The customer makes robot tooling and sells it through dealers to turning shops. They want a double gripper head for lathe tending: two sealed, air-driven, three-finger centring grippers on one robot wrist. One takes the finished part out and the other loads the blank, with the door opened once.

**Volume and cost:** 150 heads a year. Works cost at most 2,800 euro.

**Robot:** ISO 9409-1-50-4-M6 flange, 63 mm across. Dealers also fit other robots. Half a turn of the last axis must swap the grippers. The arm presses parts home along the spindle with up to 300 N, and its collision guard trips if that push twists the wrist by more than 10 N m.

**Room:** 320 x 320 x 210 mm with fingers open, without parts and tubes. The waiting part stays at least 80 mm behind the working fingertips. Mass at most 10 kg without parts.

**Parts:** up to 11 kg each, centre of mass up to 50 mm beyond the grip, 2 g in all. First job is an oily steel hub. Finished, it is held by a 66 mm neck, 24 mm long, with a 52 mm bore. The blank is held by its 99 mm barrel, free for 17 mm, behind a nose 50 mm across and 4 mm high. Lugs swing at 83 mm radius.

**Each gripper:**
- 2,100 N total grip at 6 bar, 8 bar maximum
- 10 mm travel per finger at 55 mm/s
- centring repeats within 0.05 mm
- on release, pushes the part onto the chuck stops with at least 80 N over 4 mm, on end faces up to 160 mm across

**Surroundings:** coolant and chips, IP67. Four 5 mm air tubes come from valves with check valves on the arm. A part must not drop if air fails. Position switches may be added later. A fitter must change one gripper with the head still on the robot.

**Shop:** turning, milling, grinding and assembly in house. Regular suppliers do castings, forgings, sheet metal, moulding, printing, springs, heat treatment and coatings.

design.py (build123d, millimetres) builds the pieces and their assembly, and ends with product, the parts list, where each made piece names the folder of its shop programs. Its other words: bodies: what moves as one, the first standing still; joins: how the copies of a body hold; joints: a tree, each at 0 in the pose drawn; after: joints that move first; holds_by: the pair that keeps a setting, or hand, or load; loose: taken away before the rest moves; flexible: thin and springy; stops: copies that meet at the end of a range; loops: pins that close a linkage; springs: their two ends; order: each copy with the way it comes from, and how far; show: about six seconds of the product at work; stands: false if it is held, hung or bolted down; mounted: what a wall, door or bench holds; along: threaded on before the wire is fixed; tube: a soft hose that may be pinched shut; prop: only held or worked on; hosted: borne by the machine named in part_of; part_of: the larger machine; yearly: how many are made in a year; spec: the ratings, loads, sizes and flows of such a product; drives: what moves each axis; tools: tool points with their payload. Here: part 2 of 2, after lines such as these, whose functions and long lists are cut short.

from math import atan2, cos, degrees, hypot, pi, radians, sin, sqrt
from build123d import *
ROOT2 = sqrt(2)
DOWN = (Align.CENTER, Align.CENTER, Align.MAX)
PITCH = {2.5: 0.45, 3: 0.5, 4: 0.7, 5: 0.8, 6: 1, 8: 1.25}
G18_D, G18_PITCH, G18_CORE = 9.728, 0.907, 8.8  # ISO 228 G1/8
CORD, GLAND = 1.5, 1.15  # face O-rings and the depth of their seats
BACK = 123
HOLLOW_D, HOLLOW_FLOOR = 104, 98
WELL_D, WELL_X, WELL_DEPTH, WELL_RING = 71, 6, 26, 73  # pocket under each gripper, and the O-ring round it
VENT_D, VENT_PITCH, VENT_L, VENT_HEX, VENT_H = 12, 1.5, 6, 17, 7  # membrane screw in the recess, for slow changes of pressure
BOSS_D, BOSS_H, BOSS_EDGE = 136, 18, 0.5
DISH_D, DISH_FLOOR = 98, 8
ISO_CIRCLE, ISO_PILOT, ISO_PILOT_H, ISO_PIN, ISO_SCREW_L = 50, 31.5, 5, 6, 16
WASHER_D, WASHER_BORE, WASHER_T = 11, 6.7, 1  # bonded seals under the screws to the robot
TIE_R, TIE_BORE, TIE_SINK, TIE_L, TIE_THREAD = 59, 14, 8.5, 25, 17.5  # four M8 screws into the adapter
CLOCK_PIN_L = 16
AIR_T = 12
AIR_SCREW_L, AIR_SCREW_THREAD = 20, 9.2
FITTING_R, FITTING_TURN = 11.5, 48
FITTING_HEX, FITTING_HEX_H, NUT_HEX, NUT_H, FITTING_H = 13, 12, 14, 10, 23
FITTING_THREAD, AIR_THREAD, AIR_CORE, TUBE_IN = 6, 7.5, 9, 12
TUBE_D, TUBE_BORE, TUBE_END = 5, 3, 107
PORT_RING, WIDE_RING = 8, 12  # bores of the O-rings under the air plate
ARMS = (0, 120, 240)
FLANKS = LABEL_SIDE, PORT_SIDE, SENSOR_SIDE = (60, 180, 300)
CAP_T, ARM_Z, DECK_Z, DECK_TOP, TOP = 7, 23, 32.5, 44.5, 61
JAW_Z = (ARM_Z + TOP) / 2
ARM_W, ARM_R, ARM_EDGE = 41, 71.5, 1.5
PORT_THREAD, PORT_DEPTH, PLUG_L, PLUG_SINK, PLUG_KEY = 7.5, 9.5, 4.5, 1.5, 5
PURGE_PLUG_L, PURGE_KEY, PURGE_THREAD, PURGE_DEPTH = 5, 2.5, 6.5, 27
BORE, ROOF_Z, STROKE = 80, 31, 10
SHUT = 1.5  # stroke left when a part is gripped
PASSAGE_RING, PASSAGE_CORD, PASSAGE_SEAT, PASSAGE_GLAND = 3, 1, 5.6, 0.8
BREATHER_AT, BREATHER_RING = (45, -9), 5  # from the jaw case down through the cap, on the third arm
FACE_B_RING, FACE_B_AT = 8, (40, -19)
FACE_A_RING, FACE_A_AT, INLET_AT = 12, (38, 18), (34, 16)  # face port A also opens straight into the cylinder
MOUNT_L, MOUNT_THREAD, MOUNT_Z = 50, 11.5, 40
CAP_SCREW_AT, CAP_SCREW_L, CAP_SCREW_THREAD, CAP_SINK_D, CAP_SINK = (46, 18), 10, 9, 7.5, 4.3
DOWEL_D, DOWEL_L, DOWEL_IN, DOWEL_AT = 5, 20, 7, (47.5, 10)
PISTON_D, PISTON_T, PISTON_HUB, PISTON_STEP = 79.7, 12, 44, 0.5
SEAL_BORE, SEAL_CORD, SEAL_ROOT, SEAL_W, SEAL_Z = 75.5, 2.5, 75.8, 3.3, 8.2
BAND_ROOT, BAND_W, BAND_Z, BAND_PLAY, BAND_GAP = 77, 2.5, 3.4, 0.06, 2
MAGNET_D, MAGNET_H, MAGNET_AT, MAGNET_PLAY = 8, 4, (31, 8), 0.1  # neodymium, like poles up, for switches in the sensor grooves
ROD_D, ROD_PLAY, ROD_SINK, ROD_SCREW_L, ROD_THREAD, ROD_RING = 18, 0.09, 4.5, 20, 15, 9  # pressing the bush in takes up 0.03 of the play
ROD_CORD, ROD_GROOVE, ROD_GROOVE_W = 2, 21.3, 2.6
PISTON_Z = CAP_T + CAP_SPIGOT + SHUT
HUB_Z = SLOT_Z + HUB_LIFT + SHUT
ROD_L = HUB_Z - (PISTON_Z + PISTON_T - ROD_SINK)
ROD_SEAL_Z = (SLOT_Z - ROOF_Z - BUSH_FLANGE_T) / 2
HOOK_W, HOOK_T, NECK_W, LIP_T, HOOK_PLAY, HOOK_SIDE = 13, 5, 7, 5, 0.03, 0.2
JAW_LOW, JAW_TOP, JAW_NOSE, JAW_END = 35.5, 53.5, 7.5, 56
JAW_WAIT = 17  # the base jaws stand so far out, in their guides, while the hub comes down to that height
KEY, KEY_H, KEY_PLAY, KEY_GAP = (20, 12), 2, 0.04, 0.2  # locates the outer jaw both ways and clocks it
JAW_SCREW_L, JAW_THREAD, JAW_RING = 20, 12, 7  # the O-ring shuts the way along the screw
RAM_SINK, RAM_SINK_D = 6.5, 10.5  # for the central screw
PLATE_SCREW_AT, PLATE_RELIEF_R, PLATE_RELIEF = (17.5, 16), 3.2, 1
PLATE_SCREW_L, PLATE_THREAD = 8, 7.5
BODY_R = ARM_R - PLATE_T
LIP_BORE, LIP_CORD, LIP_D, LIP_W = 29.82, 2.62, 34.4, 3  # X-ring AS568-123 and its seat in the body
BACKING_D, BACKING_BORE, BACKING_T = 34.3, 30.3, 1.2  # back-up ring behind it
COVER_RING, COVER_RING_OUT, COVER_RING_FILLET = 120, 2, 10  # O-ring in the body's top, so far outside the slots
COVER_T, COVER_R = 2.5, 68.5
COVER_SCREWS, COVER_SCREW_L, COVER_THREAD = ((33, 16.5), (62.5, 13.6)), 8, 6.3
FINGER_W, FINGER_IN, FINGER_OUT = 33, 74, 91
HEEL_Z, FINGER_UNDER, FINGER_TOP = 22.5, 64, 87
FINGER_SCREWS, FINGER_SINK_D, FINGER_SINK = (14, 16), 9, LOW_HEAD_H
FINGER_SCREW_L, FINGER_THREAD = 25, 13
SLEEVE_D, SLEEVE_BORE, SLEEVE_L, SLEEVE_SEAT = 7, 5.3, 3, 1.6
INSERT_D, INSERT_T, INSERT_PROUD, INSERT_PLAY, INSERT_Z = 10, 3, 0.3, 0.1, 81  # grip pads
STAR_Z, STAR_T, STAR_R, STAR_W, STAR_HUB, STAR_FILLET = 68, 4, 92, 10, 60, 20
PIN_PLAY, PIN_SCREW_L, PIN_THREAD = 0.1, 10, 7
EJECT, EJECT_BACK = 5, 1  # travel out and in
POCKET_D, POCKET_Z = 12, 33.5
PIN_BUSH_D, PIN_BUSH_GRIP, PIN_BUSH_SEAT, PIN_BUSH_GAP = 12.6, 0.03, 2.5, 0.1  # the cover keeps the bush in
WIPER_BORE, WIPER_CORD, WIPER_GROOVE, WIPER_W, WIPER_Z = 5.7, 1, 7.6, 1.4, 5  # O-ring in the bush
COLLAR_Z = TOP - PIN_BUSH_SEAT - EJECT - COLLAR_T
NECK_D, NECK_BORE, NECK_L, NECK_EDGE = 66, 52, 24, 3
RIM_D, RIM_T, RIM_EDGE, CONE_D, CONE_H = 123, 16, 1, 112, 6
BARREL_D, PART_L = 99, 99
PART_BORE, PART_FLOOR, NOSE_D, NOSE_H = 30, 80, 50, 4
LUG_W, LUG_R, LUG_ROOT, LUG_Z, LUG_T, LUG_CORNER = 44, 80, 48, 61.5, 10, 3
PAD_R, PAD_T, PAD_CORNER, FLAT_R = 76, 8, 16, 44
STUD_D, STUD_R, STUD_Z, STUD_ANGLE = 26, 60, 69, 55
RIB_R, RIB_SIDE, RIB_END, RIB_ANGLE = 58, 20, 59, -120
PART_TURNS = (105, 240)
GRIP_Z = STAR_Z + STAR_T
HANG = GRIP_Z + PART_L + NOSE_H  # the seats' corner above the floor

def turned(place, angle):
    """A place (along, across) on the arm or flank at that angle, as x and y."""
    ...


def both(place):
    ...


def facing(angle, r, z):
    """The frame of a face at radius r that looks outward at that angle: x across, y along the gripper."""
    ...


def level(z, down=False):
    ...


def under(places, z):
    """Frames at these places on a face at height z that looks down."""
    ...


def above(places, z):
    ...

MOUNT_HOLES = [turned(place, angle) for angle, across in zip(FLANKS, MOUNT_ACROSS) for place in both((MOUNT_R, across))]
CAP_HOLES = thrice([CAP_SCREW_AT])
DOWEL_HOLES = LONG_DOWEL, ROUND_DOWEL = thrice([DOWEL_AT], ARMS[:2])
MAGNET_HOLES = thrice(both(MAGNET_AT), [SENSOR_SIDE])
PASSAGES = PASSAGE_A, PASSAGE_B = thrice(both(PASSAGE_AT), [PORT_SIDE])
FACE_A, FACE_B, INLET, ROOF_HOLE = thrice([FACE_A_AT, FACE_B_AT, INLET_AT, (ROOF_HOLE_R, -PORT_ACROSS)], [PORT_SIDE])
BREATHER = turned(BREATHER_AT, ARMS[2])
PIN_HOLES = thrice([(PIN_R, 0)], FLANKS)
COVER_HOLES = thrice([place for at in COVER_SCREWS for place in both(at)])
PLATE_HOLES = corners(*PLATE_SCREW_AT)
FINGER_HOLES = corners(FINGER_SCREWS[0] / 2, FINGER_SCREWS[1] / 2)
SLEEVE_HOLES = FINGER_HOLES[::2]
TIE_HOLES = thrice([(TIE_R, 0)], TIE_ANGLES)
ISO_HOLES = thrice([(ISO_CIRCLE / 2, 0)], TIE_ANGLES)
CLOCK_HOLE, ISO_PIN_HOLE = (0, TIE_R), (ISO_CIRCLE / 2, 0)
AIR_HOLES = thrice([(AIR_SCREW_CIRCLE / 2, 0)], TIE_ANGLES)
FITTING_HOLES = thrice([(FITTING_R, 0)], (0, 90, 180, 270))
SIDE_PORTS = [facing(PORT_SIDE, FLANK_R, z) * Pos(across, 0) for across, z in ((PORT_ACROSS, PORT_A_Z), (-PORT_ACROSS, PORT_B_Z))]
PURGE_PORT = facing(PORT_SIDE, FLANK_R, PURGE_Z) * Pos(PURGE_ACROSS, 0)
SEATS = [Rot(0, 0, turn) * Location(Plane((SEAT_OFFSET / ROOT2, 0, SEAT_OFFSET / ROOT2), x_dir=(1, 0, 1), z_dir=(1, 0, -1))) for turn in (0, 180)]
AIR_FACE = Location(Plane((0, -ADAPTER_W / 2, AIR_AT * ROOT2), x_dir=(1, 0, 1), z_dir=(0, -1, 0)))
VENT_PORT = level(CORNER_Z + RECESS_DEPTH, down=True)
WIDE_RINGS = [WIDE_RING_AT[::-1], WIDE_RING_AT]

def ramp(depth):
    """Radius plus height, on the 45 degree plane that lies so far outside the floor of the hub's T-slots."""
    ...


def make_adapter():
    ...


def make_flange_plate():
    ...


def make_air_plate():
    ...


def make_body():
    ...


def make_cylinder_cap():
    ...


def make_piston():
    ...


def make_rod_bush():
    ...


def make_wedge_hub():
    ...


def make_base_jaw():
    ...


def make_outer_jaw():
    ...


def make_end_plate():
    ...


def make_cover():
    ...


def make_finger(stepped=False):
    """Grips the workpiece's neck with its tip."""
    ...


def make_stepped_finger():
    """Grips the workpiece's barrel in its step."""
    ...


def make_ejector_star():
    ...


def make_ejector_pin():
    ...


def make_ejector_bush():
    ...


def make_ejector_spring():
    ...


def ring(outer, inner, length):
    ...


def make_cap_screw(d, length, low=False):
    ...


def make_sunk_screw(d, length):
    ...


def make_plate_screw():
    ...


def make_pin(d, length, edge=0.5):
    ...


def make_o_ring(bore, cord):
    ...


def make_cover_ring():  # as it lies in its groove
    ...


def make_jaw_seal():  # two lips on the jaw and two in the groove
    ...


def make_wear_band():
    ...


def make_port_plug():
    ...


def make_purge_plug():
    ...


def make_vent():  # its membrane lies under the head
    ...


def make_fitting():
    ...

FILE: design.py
def make_workpiece(milled=False):
    """The blank; milled, the finished part with its flat."""
    rim = NECK_L + RIM_T
    with BuildPart() as part:
        with BuildSketch(Plane.XZ) as profile:
            Polygon(
                (NECK_BORE / 2, 0), (NECK_D / 2 - NECK_EDGE, 0), (NECK_D / 2, NECK_EDGE), (NECK_D / 2, NECK_L), (RIM_D / 2, NECK_L), (RIM_D / 2, rim), (CONE_D / 2, rim),
                (BARREL_D / 2, rim + CONE_H), (BARREL_D / 2, PART_L), (NOSE_D / 2, PART_L), (NOSE_D / 2, PART_L + NOSE_H), (PART_BORE / 2, PART_L + NOSE_H),
                (PART_BORE / 2, PART_FLOOR), (NECK_BORE / 2, PART_FLOOR), align=None,
            )  # fmt: skip
            chamfer(profile.vertices().group_by(Axis.X)[-1], RIM_EDGE)
        revolve(axis=Axis.Z)
        if milled:
            with Locations((FLAT_R, 0, LUG_Z)):
                Box(BARREL_D, BARREL_D, PART_L, align=(Align.MIN, Align.CENTER, Align.MIN), mode=Mode.SUBTRACT)
        root = NECK_D / 2
        with BuildSketch(Plane.XZ):
            Polygon((root, LUG_ROOT), (BARREL_D / 2 + 2, LUG_ROOT), (LUG_R, LUG_Z), (LUG_R, LUG_Z + LUG_T), (root, LUG_Z + LUG_T), align=None)
        extrude(amount=LUG_W / 2, both=True)
        fillet(part.edges().filter_by(Axis.Z).group_by(Axis.X)[-1], LUG_CORNER)
        with BuildSketch(Plane.XY.offset(LUG_Z + LUG_T)) as pad:
            Polygon(*both((root, LUG_W / 2 - 1)), *both((PAD_R, 1 - LUG_W / 2)), align=None)
            fillet(pad.vertices().group_by(Axis.X)[-1], PAD_CORNER)
        extrude(amount=PAD_T)
        with Locations(facing(STUD_ANGLE, STUD_R, STUD_Z)):
            Cylinder(STUD_D / 2, STUD_R - root, align=DOWN)
        with Locations(facing(RIB_ANGLE, RIB_R, (rim + RIB_END) / 2)):
            Box(RIB_SIDE, RIB_END - rim, RIB_R - root, align=DOWN)
    return part.part


# ---------------------------------------------------------------- where things are

HEAD = Pos(0, 0, HANG) * Rot(0, 45, 0)
GRIPPERS = LOWER, SIDE = [HEAD * seat for seat in SEATS]
JAWS = [gripper * Rot(0, 0, angle) for gripper in GRIPPERS for angle in ARMS]
AIR = HEAD * AIR_FACE
INSERTS = [jaw * facing(0, d / 2, INSERT_Z) for jaw, d in zip(JAWS, [NECK_D] * 3 + [BARREL_D] * 3)]
PIN_BUSH_Z = TOP - PIN_BUSH_SEAT
RING_Z = GLAND / 2


def on(frames, places, piece):
    return [frame * place * piece for frame in frames for place in places]


def radial(r, places=((0, 0),)):
    return [facing(0, r, JAW_Z) * Pos(*place) for place in places]


if __name__ == "__main__":
    assembly = Compound(children=[
        HEAD * make_adapter(),  # Adapter-1
        HEAD * level(BACK) * make_flange_plate(),  # Flange plate-1
        *on([HEAD], above(TIE_HOLES, BACK + BOSS_H - TIE_SINK), make_cap_screw(8, TIE_L)),  # Flange screw
        *on([HEAD], under(ISO_HOLES, BACK + BOSS_H - DISH_FLOOR), ring(WASHER_D, WASHER_BORE, WASHER_T)),  # Bonded seal
        *on([HEAD], under(ISO_HOLES, BACK + BOSS_H - DISH_FLOOR - WASHER_T), make_cap_screw(6, ISO_SCREW_L)),  # Robot screw
        HEAD * level(BACK - RING_Z) * make_o_ring(HOLLOW_D, CORD),  # Flange ring-1
        HEAD * VENT_PORT * make_vent(),  # Vent-1
        *on([HEAD], [Pos(*CLOCK_HOLE, BACK - CLOCK_PIN_L / 2), Pos(*ISO_PIN_HOLE, BACK + BOSS_H + ISO_PILOT_H - CLOCK_PIN_L)], make_pin(ISO_PIN, CLOCK_PIN_L)),  # Flange dowel
        AIR * make_air_plate(),  # Air plate-1
        *on([AIR], above(AIR_HOLES, 0), make_cap_screw(4, AIR_SCREW_L)),  # Air plate screw
        *on([AIR], above(FITTING_HOLES[:2], RING_Z - AIR_T), make_o_ring(PORT_RING, CORD)),  # Port ring
        *on([AIR], above(WIDE_RINGS, RING_Z - AIR_T), make_o_ring(WIDE_RING, CORD)),  # Wide port ring
        *on([AIR], [at * Rot(0, 0, FITTING_TURN) for at in above(FITTING_HOLES, 0)], make_fitting()),  # Fitting
        *on([AIR], above(FITTING_HOLES, FITTING_H - TUBE_IN), ring(TUBE_D, TUBE_BORE, TUBE_END - FITTING_H + TUBE_IN)),  # Tube
        *on(GRIPPERS, [level(0)], make_body()),  # Body
        *on(GRIPPERS, [level(0)], make_cylinder_cap()),  # Cylinder cap
        *on(GRIPPERS, under(CAP_HOLES, CAP_SINK), make_cap_screw(4, CAP_SCREW_L)),  # Cap screw
        *on(GRIPPERS, above(MOUNT_HOLES, MOUNT_Z), make_cap_screw(4, MOUNT_L)),  # Mounting screw
        *on(GRIPPERS, above(DOWEL_HOLES, CAP_T + DOWEL_IN - DOWEL_L), make_pin(DOWEL_D, DOWEL_L)),  # Dowel
        *on(GRIPPERS, [level(CAP_T + RING_Z)], make_o_ring(BORE, CORD)),  # Cap ring
        *on(GRIPPERS, above([*PASSAGES, BREATHER], CAP_T - PASSAGE_GLAND / 2), make_o_ring(PASSAGE_RING, PASSAGE_CORD)),  # Passage ring
        *on(GRIPPERS, above([FACE_B], RING_Z), make_o_ring(FACE_B_RING, CORD)),  # Face ring B
        *on(GRIPPERS, above([FACE_A], RING_Z), make_o_ring(FACE_A_RING, CORD)),  # Face ring A
        *on(GRIPPERS, above([BREATHER], RING_Z), make_o_ring(BREATHER_RING, CORD)),  # Breather ring
        *on(GRIPPERS, [Pos(WELL_X, 0, -RING_Z)], make_o_ring(WELL_RING, CORD)),  # Well ring
        *on(GRIPPERS, [port * level(-PLUG_SINK) for port in SIDE_PORTS], make_port_plug()),  # Port plug
        *on(GRIPPERS, [PURGE_PORT], make_purge_plug()),  # Purge plug
        *on(GRIPPERS, [level(ROOF_Z)], make_rod_bush()),  # Rod bush
        *on(GRIPPERS, [level(ROOF_Z + ROD_SEAL_Z)], make_o_ring(ROD_D - 0.5, ROD_CORD)),  # Rod seal
        *on(GRIPPERS, [level(PISTON_Z)], make_piston()),  # Piston
        *on(GRIPPERS, [level(PISTON_Z + SEAL_Z)], make_o_ring(SEAL_BORE, SEAL_CORD)),  # Piston seal
        *on(GRIPPERS, [level(PISTON_Z + BAND_Z - BAND_W / 2)], make_wear_band()),  # Wear band
        *on(GRIPPERS, above(MAGNET_HOLES, PISTON_Z + PISTON_T - PISTON_STEP - MAGNET_H - MAGNET_PLAY), make_pin(MAGNET_D, MAGNET_H, 0.2)),  # Magnet
        *on(GRIPPERS, [level(HUB_Z - ROD_L - RING_Z)], make_o_ring(ROD_RING, CORD)),  # Rod ring
        *on(GRIPPERS, [level(PISTON_Z + 0.2, down=True)], make_sunk_screw(8, ROD_SCREW_L)),  # Piston screw
        *on(GRIPPERS, [level(HUB_Z)], make_wedge_hub()),  # Wedge hub
        *on(JAWS, [level(0)], make_base_jaw()),  # Base jaw
        *on(JAWS, radial(FINGER_IN), make_outer_jaw()),  # Outer jaw
        *on(JAWS, radial(JAW_END + KEY_H + RING_Z), make_o_ring(JAW_RING, CORD)),  # Jaw ring
        *on(JAWS, radial(FINGER_IN - RAM_SINK), make_cap_screw(6, JAW_SCREW_L)),  # Jaw screw
        *on(JAWS, radial(BODY_R - LIP_W - BACKING_T), ring(BACKING_D, BACKING_BORE, BACKING_T)),  # Back-up ring
        *on(JAWS, radial(BODY_R), make_end_plate()),  # End plate
        *on(JAWS, radial(BODY_R - LIP_W / 2), make_jaw_seal()),  # Jaw seal
        *on(JAWS, radial(ARM_R - PLATE_RELIEF, PLATE_HOLES), make_plate_screw()),  # Plate screw
        *on(GRIPPERS, [level(TOP - RING_Z)], make_cover_ring()),  # Cover ring
        *on(GRIPPERS, [level(TOP)], make_cover()),  # Cover
        *on(GRIPPERS, above(COVER_HOLES, TOP + COVER_T), make_sunk_screw(2.5, COVER_SCREW_L)),  # Cover screw
        *on(GRIPPERS, above(PIN_HOLES, POCKET_Z), make_ejector_spring()),  # Ejector spring
        *on(GRIPPERS, above(PIN_HOLES, COLLAR_Z), make_ejector_pin()),  # Ejector pin
        *on(GRIPPERS, above(PIN_HOLES, PIN_BUSH_Z), make_ejector_bush()),  # Ejector bush
        *on(GRIPPERS, above(PIN_HOLES, PIN_BUSH_Z + WIPER_Z), make_o_ring(WIPER_BORE, WIPER_CORD)),  # Wiper ring
        *on(GRIPPERS, [level(STAR_Z)], make_ejector_star()),  # Ejector star
        *on(GRIPPERS, above(PIN_HOLES, GRIP_Z - 0.2), make_sunk_screw(3, PIN_SCREW_L)),  # Star screw
        *on(JAWS, radial(FINGER_IN - SLEEVE_L / 2, SLEEVE_HOLES), ring(SLEEVE_D, SLEEVE_BORE, SLEEVE_L)),  # Centring sleeve
        *on(JAWS[:3], [level(0)], make_finger()),  # Finger
        *on(JAWS[3:], [level(0)], make_stepped_finger()),  # Stepped finger
        *on([level(0)], INSERTS, make_pin(INSERT_D, INSERT_T, 0.2)),  # Grip pad
        *on(JAWS, radial(FINGER_OUT - FINGER_SINK, FINGER_HOLES), make_cap_screw(5, FINGER_SCREW_L, low=True)),  # Finger screw
        LOWER * level(GRIP_Z) * Rot(0, 0, PART_TURNS[0]) * make_workpiece(milled=True),  # Finished part-1
        SIDE * Rot(0, 0, PART_TURNS[1]) * level(GRIP_Z + PART_L + NOSE_H, down=True) * make_workpiece(),  # Blank-1
    ])  # fmt: skip


# ---------------------------------------------------------------- the product

BLACK, OLIVE, ORANGE = "#2a2a2c anodised aluminium", "#85866f anodised aluminium", "#f2ab62 plastic"
AL6061, AL7075, AL5052 = "aluminium 6061-T6", "aluminium 7075-T6", "aluminium 5052-H32"
CASE_STEEL, SPRING_STEEL, STAINLESS, STAINLESS_SHEET = "case-hardening steel 16MnCr5", "spring steel", "stainless steel 303", "stainless spring steel 301"
BRONZE, FKM = "phosphor bronze", "rubber FKM"
WORKING_BAR, MOST_BAR = 6, 8
CLOSING_AREA = pi * (BORE**2 - ROD_D**2) / 4
GRIP_FORCE = 2100  # N of the three jaws together at working pressure, with MoS2 paste's friction of 0.08 on ramps and guides
FINGER_LOAD = round(0.8 * CLOSING_AREA * MOST_BAR / 10 / 3)  # N at the highest pressure, run in
PAYLOAD = 11  # kg
CHAMBERS = [(LOWER, PISTON_Z - 0.5), (SIDE, ROOF_Z - 3), (SIDE, PISTON_Z - 0.5), (LOWER, ROOF_Z - 3)]  # where each tube leads
CLEAR = 40  # a workpiece is taken so far out of the fingers
NAMES = ("lower", "side")
PARTS = ("Finished part-1", "Blank-1")


def made(folder, material, finish, **more):
    return {"folder": folder, "material": material, "finish": finish, **more}


def screw(name, finish="stainless steel"):
    return {"bought": name, "finish": finish}


def o_ring(bore, cord):
    return {"bought": f"ORING {bore:g}x{cord:g}", "material": FKM, "finish": "black rubber"}


def thread(d, pitch, length):
    return [{"male": True, "d": d, "pitch": pitch, "from": [0, 0, 0], "to": [0, 0, -length]}]


def copies(name, each=1, k=0):
    """The k-th set of a piece's copies."""
    return [f"{name}-{k * each + i + 1}" for i in range(each)]


def one(name, k):
    return f"{name}-{k + 1}"


def point(frame, x=0, y=0, z=0):
    return [round(v, 3) for v in (frame * Pos(x, y, z)).position]


def way(frame, x=0, y=0, z=0):
    return [round(v, 6) for v in (frame * Pos(x, y, z)).position - frame.position]


def finger(j):
    return one(("Finger", "Stepped finger")[j // 3], j % 3)


def jaws_of(g):
    return range(3 * g, 3 * g + 3)


def jaw_name(j):
    return f"{NAMES[j // 3]} jaw {j % 3 + 1}"


def put(names, frame, direction, travel, **more):
    return {"put": [names] if isinstance(names, str) else names, "from": way(frame, *direction), "travel": travel, **more}


OUT, BACKWARD, OUTWARD, INWARD = (0, 0, 1), (0, 0, -1), (1, 0, 0), (-1, 0, 0)


def gripper_steps(g):
    frame, port = GRIPPERS[g], (*turned((1, 0), PORT_SIDE), 0)
    steps = [
        {"put": [one("Body", g)]},
        {"group": f"bush {g}", "steps": [{"put": [one("Rod bush", g)]}, put(one("Rod seal", g), frame, OUT, 10)]},
        put(f"@bush {g}", frame, BACKWARD, 35),
        put(copies("Dowel", 2, g), frame, BACKWARD, 15),
        *[put(one("Base jaw", j), JAWS[j], OUTWARD, 65) for j in jaws_of(g)],
        # The hub comes down between the waiting jaws until its rod is in the bush, ENTRY short of its place. Each jaw is pushed in until its hook stops on the ramp.
        # Then the hub is pressed home: its lips catch the hooks' lead-ins and draw the three jaws in with it.
        put(one("Wedge hub", g), frame, OUT, 50, aside={one("Base jaw", j): way(JAWS[j], JAW_WAIT) for j in jaws_of(g)}),
        {"group": f"piston {g}", "steps": [
            {"put": [one("Piston", g)]},
            put([*copies("Magnet", 2, g), one("Rod ring", g)], frame, OUT, 12),
            put(one("Piston seal", g), frame, OUT, 10),
            put(one("Wear band", g), frame, BACKWARD, 10),
        ]},
        put(f"@piston {g}", frame, BACKWARD, 35),
        put(one("Piston screw", g), frame, BACKWARD, 40),
        put(one("Cap ring", g), frame, BACKWARD, 20),
        {"group": f"cap {g}", "steps": [{"put": [one("Cylinder cap", g)]}, put(copies("Passage ring", 3, g), frame, OUT, 8)]},
        put(f"@cap {g}", frame, BACKWARD, 25),
        put(copies("Cap screw", 3, g), frame, BACKWARD, 25),
        put([*copies("Port plug", 2, g), one("Purge plug", g)], frame, port, 15),
    ]  # fmt: skip
    for j in jaws_of(g):
        steps += [
            {"group": f"ram {j}", "steps": [{"put": [one("Outer jaw", j)]}, put(one("Jaw ring", j), JAWS[j], INWARD, 8)]},
            put(f"@ram {j}", JAWS[j], OUTWARD, 20),
            put(one("Jaw screw", j), JAWS[j], OUTWARD, 40),
            *[put(one(name, j), JAWS[j], OUTWARD, 20) for name in ("Back-up ring", "Jaw seal", "End plate")],
            put(copies("Plate screw", 4, j), JAWS[j], OUTWARD, 20),
        ]
    steps += [put(copies(name, 3, g), frame, OUT, 40) for name in ("Ejector spring", "Ejector pin")]
    for j in jaws_of(g):
        steps += [{"group": f"pin bush {j}", "steps": [{"put": [one("Ejector bush", j)]}, put(one("Wiper ring", j), frame, OUT, 8)]}, put(f"@pin bush {j}", frame, OUT, 20)]
    steps += [put(copies(name, each, g), frame, OUT, 20) for name, each in (("Cover ring", 1), ("Cover", 1), ("Cover screw", 12))]
    return steps + [put([one(name, g) for name in ("Face ring A", "Face ring B", "Breather ring")], frame, BACKWARD, 12)]


def mounting_steps(g):
    """A gripper goes on, and comes off, from the jaws' side, with the adapter on the robot."""
    frame = GRIPPERS[g]
    return [
        put(one("Well ring", g), frame, OUT, 10),
        {"group": f"{NAMES[g]} gripper", "steps": gripper_steps(g)},
        put(f"@{NAMES[g]} gripper", frame, OUT, 40),
        put(copies("Mounting screw", 6, g), frame, OUT, 80),
        put(one("Ejector star", g), frame, OUT, 10),
        put(copies("Star screw", 3, g), frame, OUT, 15),
    ]


def finger_steps(j):
    return [
        {"group": f"finger {j}", "steps": [{"put": [finger(j)]}, put(one("Grip pad", j), JAWS[j], INWARD, 25)]},
        put(copies("Centring sleeve", 2, j), JAWS[j], OUTWARD, 10),
        put(f"@finger {j}", JAWS[j], OUTWARD, 50),
        put(copies("Finger screw", 4, j), JAWS[j], OUTWARD, 35),
    ]


def gripping(g):
    """One gripper lets its part go and takes the next."""
    piston, ejector, part = (f"{NAMES[g]} {name}" for name in ("piston", "ejector", "part"))
    moves = [({piston: STROKE - SHUT}, 0.7), ({ejector: EJECT, part: EJECT}, 0.3), ({part: CLEAR}, 0.6), ({part: EJECT}, 0.6), ({ejector: 0, part: 0}, 0.3), ({piston: 0}, 0.7)]
    return [{"move": move, "seconds": seconds} for move, seconds in moves]


product = {
    "name": "Double three-finger concentric gripper head",
    "yearly": 150,
    "part_of": "industrial robot",
    "stands": False,
    "mounted": ["Flange plate-1"],
    "pieces": {
        "Adapter": made("adapter", AL6061, BLACK),
        "Flange plate": made("flange_plate", AL6061, BLACK),
        "Air plate": made("air_plate", AL6061, "#98989b anodised aluminium"),
        "Body": made("body", AL7075, OLIVE),
        "Cylinder cap": made("cylinder_cap", AL6061, "#5c5d58 anodised aluminium"),
        "Piston": made("piston", AL7075, "aluminium"),
        "Rod bush": made("rod_bush", BRONZE, "bronze"),
        "Wedge hub": made("wedge_hub", CASE_STEEL, "blackened steel"),
        "Base jaw": made("base_jaw", CASE_STEEL, "blackened steel"),
        "Outer jaw": made("outer_jaw", STAINLESS, "stainless steel"),
        "End plate": made("end_plate", AL6061, OLIVE),
        "Cover": made("cover", AL5052, BLACK),
        "Finger": made("finger", AL6061, BLACK),
        "Stepped finger": made("stepped_finger", AL6061, BLACK),
        "Ejector star": made("ejector_star", STAINLESS_SHEET, "stainless steel"),
        "Ejector pin": made("ejector_pin", STAINLESS, "stainless steel"),
        "Ejector bush": made("ejector_bush", BRONZE, "bronze"),
        "Ejector spring": made("ejector_spring", SPRING_STEEL, "zinc steel"),
        "Flange screw": screw(f"ISO4762 M8x{TIE_L}"),
        "Robot screw": {**screw(f"ISO4762 M6x{ISO_SCREW_L}"), "hosted": True},
        "Air plate screw": screw(f"ISO4762 M4x{AIR_SCREW_L}"),
        "Mounting screw": screw(f"ISO4762 M4x{MOUNT_L}"),
        "Jaw screw": {"bought": f"socket cap screw ISO 4762 M6x{JAW_SCREW_L}, class 12.9, zinc flake", "material": "alloy steel 42CrMo4", "finish": "zinc steel", "grams": 6.5, "threads": thread(6, PITCH[6], JAW_SCREW_L)},
        "Finger screw": {"bought": f"low-head socket cap screw DIN 7984 M5x{FINGER_SCREW_L}", "material": "stainless steel 304", "finish": "stainless steel", "grams": 4.6, "threads": thread(5, PITCH[5], FINGER_SCREW_L)},
        "Cap screw": screw(f"ISO4762 M4x{CAP_SCREW_L}"),
        "Piston screw": screw(f"ISO10642 M8x{ROD_SCREW_L}"),
        "Cover screw": screw(f"ISO10642 M2.5x{COVER_SCREW_L}"),
        "Star screw": screw(f"ISO10642 M3x{PIN_SCREW_L}"),
        "Plate screw": screw(f"ISO7380 M3x{PLATE_SCREW_L}"),
        "Flange dowel": screw(f"ISO2338 {ISO_PIN}x{CLOCK_PIN_L}"),
        "Dowel": screw(f"ISO2338 {DOWEL_D}x{DOWEL_L}"),
        "Magnet": {"bought": f"MAGNET {MAGNET_D}x{MAGNET_H}"},
        "Port ring": o_ring(PORT_RING, CORD),
        "Wide port ring": o_ring(WIDE_RING, CORD),
        "Flange ring": o_ring(HOLLOW_D, CORD),
        "Well ring": o_ring(WELL_RING, CORD),
        "Breather ring": o_ring(BREATHER_RING, CORD),
        "Wiper ring": o_ring(WIPER_BORE, WIPER_CORD),
        "Face ring A": o_ring(FACE_A_RING, CORD),
        "Face ring B": o_ring(FACE_B_RING, CORD),
        "Cap ring": o_ring(BORE, CORD),
        "Rod ring": o_ring(ROD_RING, CORD),
        "Jaw ring": o_ring(JAW_RING, CORD),
        "Passage ring": o_ring(PASSAGE_RING, PASSAGE_CORD),
        "Rod seal": o_ring(ROD_D - 0.5, ROD_CORD),
        "Piston seal": o_ring(SEAL_BORE, SEAL_CORD),
        "Jaw seal": {"bought": f"X-ring {LIP_BORE} x {LIP_CORD}, FKM", "material": FKM, "finish": "black rubber", "grams": 1.1},
        "Wear band": {"bought": "split piston guide ring 80 x 77 x 2.5, filled PTFE", "material": "PTFE", "finish": "brown plastic", "grams": 2, "flexible": True},

        "Cover ring": {"bought": f"O-ring {COVER_RING} x {CORD}, FKM", "material": FKM, "finish": "black rubber", "grams": 1.3},
        "Back-up ring": {"bought": f"back-up ring {BACKING_BORE} x {BACKING_D} x {BACKING_T}, PTFE", "material": "PTFE", "finish": "white plastic", "grams": 0.5},
        "Bonded seal": {"bought": "bonded seal M6, 6.7 x 11 x 1, FKM lip", "material": "stainless steel 304", "finish": "stainless steel", "grams": 0.4},
        "Centring sleeve": {"bought": "centring sleeve 7 h7 x 5.3 x 3", "material": "stainless steel 420", "finish": "stainless steel", "grams": 0.4},
        "Grip pad": {"bought": "diamond-coated grip pad 10 x 3, friction 0.4 on oily steel", "material": "stainless steel 420", "finish": "steel", "grams": 1.8},
        "Port plug": {"bought": "short screw plug G1/8, hexagon socket 5, with thread sealant", "material": STAINLESS, "finish": "blackened steel", "grams": 2, "threads": thread(G18_D, G18_PITCH, PLUG_L)},
        "Purge plug": {"bought": "screw plug M5, hexagon socket 2.5, with thread sealant", "material": STAINLESS, "finish": "stainless steel", "grams": 0.6, "threads": thread(5, PITCH[5], PURGE_PLUG_L)},
        "Vent": {"bought": "membrane vent screw M12x1.5 with seal, IP68, 1.6 l/min at 70 mbar", "material": STAINLESS, "finish": "stainless steel", "grams": 13, "threads": thread(VENT_D, VENT_PITCH, VENT_L)},
        "Fitting": {"bought": "straight fitting G1/8 with seal, hexagon socket 3 and hand-tight union nut, 5 mm tube, 10 bar", "material": "brass", "finish": "#f2ab62 brass", "grams": 26, "threads": thread(G18_D, G18_PITCH, FITTING_THREAD)},
        "Tube": {"bought": "polyurethane air tube 5 x 3, 10 bar", "material": "TPU", "finish": ORANGE, "grams": 1.5, "tube": TUBE_D},
        "Finished part": {"bought": "workpiece: flanged hub, finished", "material": "steel C45", "finish": "chrome", "grams": 4650, "prop": True},
        "Blank": {"bought": "workpiece: flanged hub, blank", "material": "steel C45", "finish": "chrome", "grams": 4670, "prop": True},
    },
    "bodies": {
        "head": ["Adapter-1"],
        **{f"{name} piston": [*(one(n, g) for n in ("Piston", "Wedge hub", "Piston screw", "Piston seal", "Wear band", "Rod ring")), *copies("Magnet", 2, g)] for g, name in enumerate(NAMES)},
        **{jaw_name(j): [one("Base jaw", j), one("Outer jaw", j), one("Jaw ring", j), one("Jaw screw", j), finger(j), one("Grip pad", j), *copies("Centring sleeve", 2, j), *copies("Finger screw", 4, j)] for j in range(6)},
        **{f"{name} ejector": [one("Ejector star", g), *copies("Ejector pin", 3, g), *copies("Star screw", 3, g)] for g, name in enumerate(NAMES)},
        **{f"{name} part": [PARTS[g]] for g, name in enumerate(NAMES)},
    },
    # Every screw is set with medium threadlocker.
    "joins": [
        ["Flange dowel-1", "Adapter-1", "press"],
        ["Flange dowel-2", "Flange plate-1", "press"],
        *[[one("Tube", k), one("Fitting", k), "crimp"] for k in range(4)],  # the union nut squeezes the tube, and can be undone
        *[[one("Grip pad", j), finger(j), "glue"] for j in range(6)],
        *[[name, one("Body", g), "press"] for g in range(2) for name in (one("Rod bush", g), *copies("Dowel", 2, g), *copies("Ejector bush", 3, g))],
        *[[name, one("Piston", g), "glue"] for g in range(2) for name in copies("Magnet", 2, g)],
    ],
    "joints": [
        *[{"name": f"{name} piston", "type": "slide", "on": "head", "moves": f"{name} piston", "at": point(frame, z=PISTON_Z), "axis": way(frame, *OUT), "range": [-SHUT, STROKE - SHUT], "after": {f"{name} part": CLEAR}} for name, frame in zip(NAMES, GRIPPERS)],
        *[{"name": jaw_name(j), "type": "slide", "on": "head", "moves": jaw_name(j), "at": point(frame, JAW_END, 0, JAW_Z), "axis": way(frame, *OUTWARD), "range": [-SHUT, STROKE - SHUT]} for j, frame in enumerate(JAWS)],
        *[{"name": f"{name} ejector", "type": "slide", "on": "head", "moves": f"{name} ejector", "at": point(frame, z=STAR_Z), "axis": way(frame, *OUT), "range": [-EJECT_BACK, EJECT]} for name, frame in zip(NAMES, GRIPPERS)],
        *[{"name": f"{name} part", "type": "slide", "on": "head", "moves": f"{name} part", "at": point(GRIPPERS[g], z=GRIP_Z), "axis": way(GRIPPERS[g], *OUT), "range": [0, CLEAR], "loose": True, "holds_by": [one("Grip pad", 3 * g), PARTS[g]]} for g, name in enumerate(NAMES)],
    ],
    "stops": [
        *[{"joint": f"{name} piston", "at": at, "between": [one("Piston", g), one(other, g)]} for g, name in enumerate(NAMES) for at, other in ((-SHUT, "Cylinder cap"), (STROKE - SHUT, "Body"))],
        *[{"joint": f"{name} ejector", "at": at, "between": [one("Ejector pin", 3 * g), other]} for g, name in enumerate(NAMES) for at, other in ((-EJECT_BACK, one("Body", g)), (EJECT, one("Ejector bush", 3 * g)))],
    ],
    "loops": [{"between": [f"{NAMES[j // 3]} piston", jaw_name(j)], "type": "slot", "at": point(frame, ramp(HOOK_T / 2) - JAW_Z, 0, JAW_Z), "axis": way(frame, 0, 1, 0), "along": way(frame, 1 / ROOT2, 0, -1 / ROOT2)} for j, frame in enumerate(JAWS)],
    "springs": [{"copy": one("Ejector spring", 3 * g + k), "from": ["head", point(GRIPPERS[g], *place, POCKET_Z)], "to": [f"{name} ejector", point(GRIPPERS[g], *place, COLLAR_Z)]} for g, name in enumerate(NAMES) for k, place in enumerate(PIN_HOLES)],
    # Supply: air at 3 to 8 bar from two 5/2 valves on the robot's arm, with check valves that keep the grip if it fails; the head has no electric part.
    # Tube 1 opens and tube 4 closes the lower gripper; tube 3 opens and tube 2 closes the side gripper.
    "drives": [{"joint": f"{name} piston", "by": [one("Body", g), one("Piston", g)], "rated": round(CLOSING_AREA * WORKING_BAR / 10), "peak": round(CLOSING_AREA * MOST_BAR / 10), "speed": 55} for g, name in enumerate(NAMES)],
    "tools": [{"on": one("Body", g), "at": point(frame, z=FINGER_TOP), "payload_kg": PAYLOAD} for g, frame in enumerate(GRIPPERS)],
    "order": [
        {"put": ["Flange plate-1"]},
        put("Flange dowel-2", HEAD, OUT, 20),
        put(copies("Bonded seal", 4), HEAD, BACKWARD, 20),
        put(copies("Robot screw", 4), HEAD, BACKWARD, 30),
        {"group": "head", "steps": [
            {"put": ["Adapter-1"]},
            put(["Flange dowel-1", "Flange ring-1"], HEAD, OUT, 15),
            put("Vent-1", HEAD, BACKWARD, 45),
            {"group": "air plate", "steps": [{"put": ["Air plate-1"]}, put([*copies("Port ring", 2), *copies("Wide port ring", 2)], AIR, BACKWARD, 8)]},
            put("@air plate", AIR, OUT, 20),
            put(copies("Air plate screw", 4), AIR, OUT, 30),
            *[put(name, AIR, OUT, 35) for name in copies("Fitting", 4)],
        ]},
        put("@head", HEAD, BACKWARD, 30),
        put(copies("Flange screw", 4), HEAD, OUT, 35),
        *[step for g in range(2) for step in mounting_steps(g)],
        *[step for j in range(6) for step in finger_steps(j)],
        put(copies("Tube", 4), AIR, OUT, 20),
        *[put(PARTS[g], frame, OUT, CLEAR) for g, frame in enumerate(GRIPPERS)],
    ],
    "show": [*gripping(1), *gripping(0)],
    "spec": {
        "grams": 8000,
        "ip": 67,
        "mates": [["Flange plate-1", f"PCD {ISO_CIRCLE}"], ["Air plate-1", "G1/8"]],
        "work": [{"drive": f"{name} piston", "by": "fluid", "out": jaw_name(3 * g), "travel": STROKE, "newtons": GRIP_FORCE, "rated": round(CLOSING_AREA * WORKING_BAR / 10)} for g, name in enumerate(NAMES)],
        "loads": [
            *[{"in": one("Body", g), "bar": MOST_BAR} for g in range(2)],
            *[{"on": one("Grip pad", j), "newtons": FINGER_LOAD, "way": way(JAWS[j], *OUTWARD), "at": point(INSERTS[j], z=INSERT_T)} for j in (0, 3)],
        ],
        "flows": [{"of": "air", "bar": MOST_BAR, "in": point(AIR, *place, TUBE_END - 1), "out": point(frame, BORE / 3, 0, z), "bore": TUBE_BORE} for place, (frame, z) in zip(FITTING_HOLES, CHAMBERS)],
    },
}  # fmt: skip
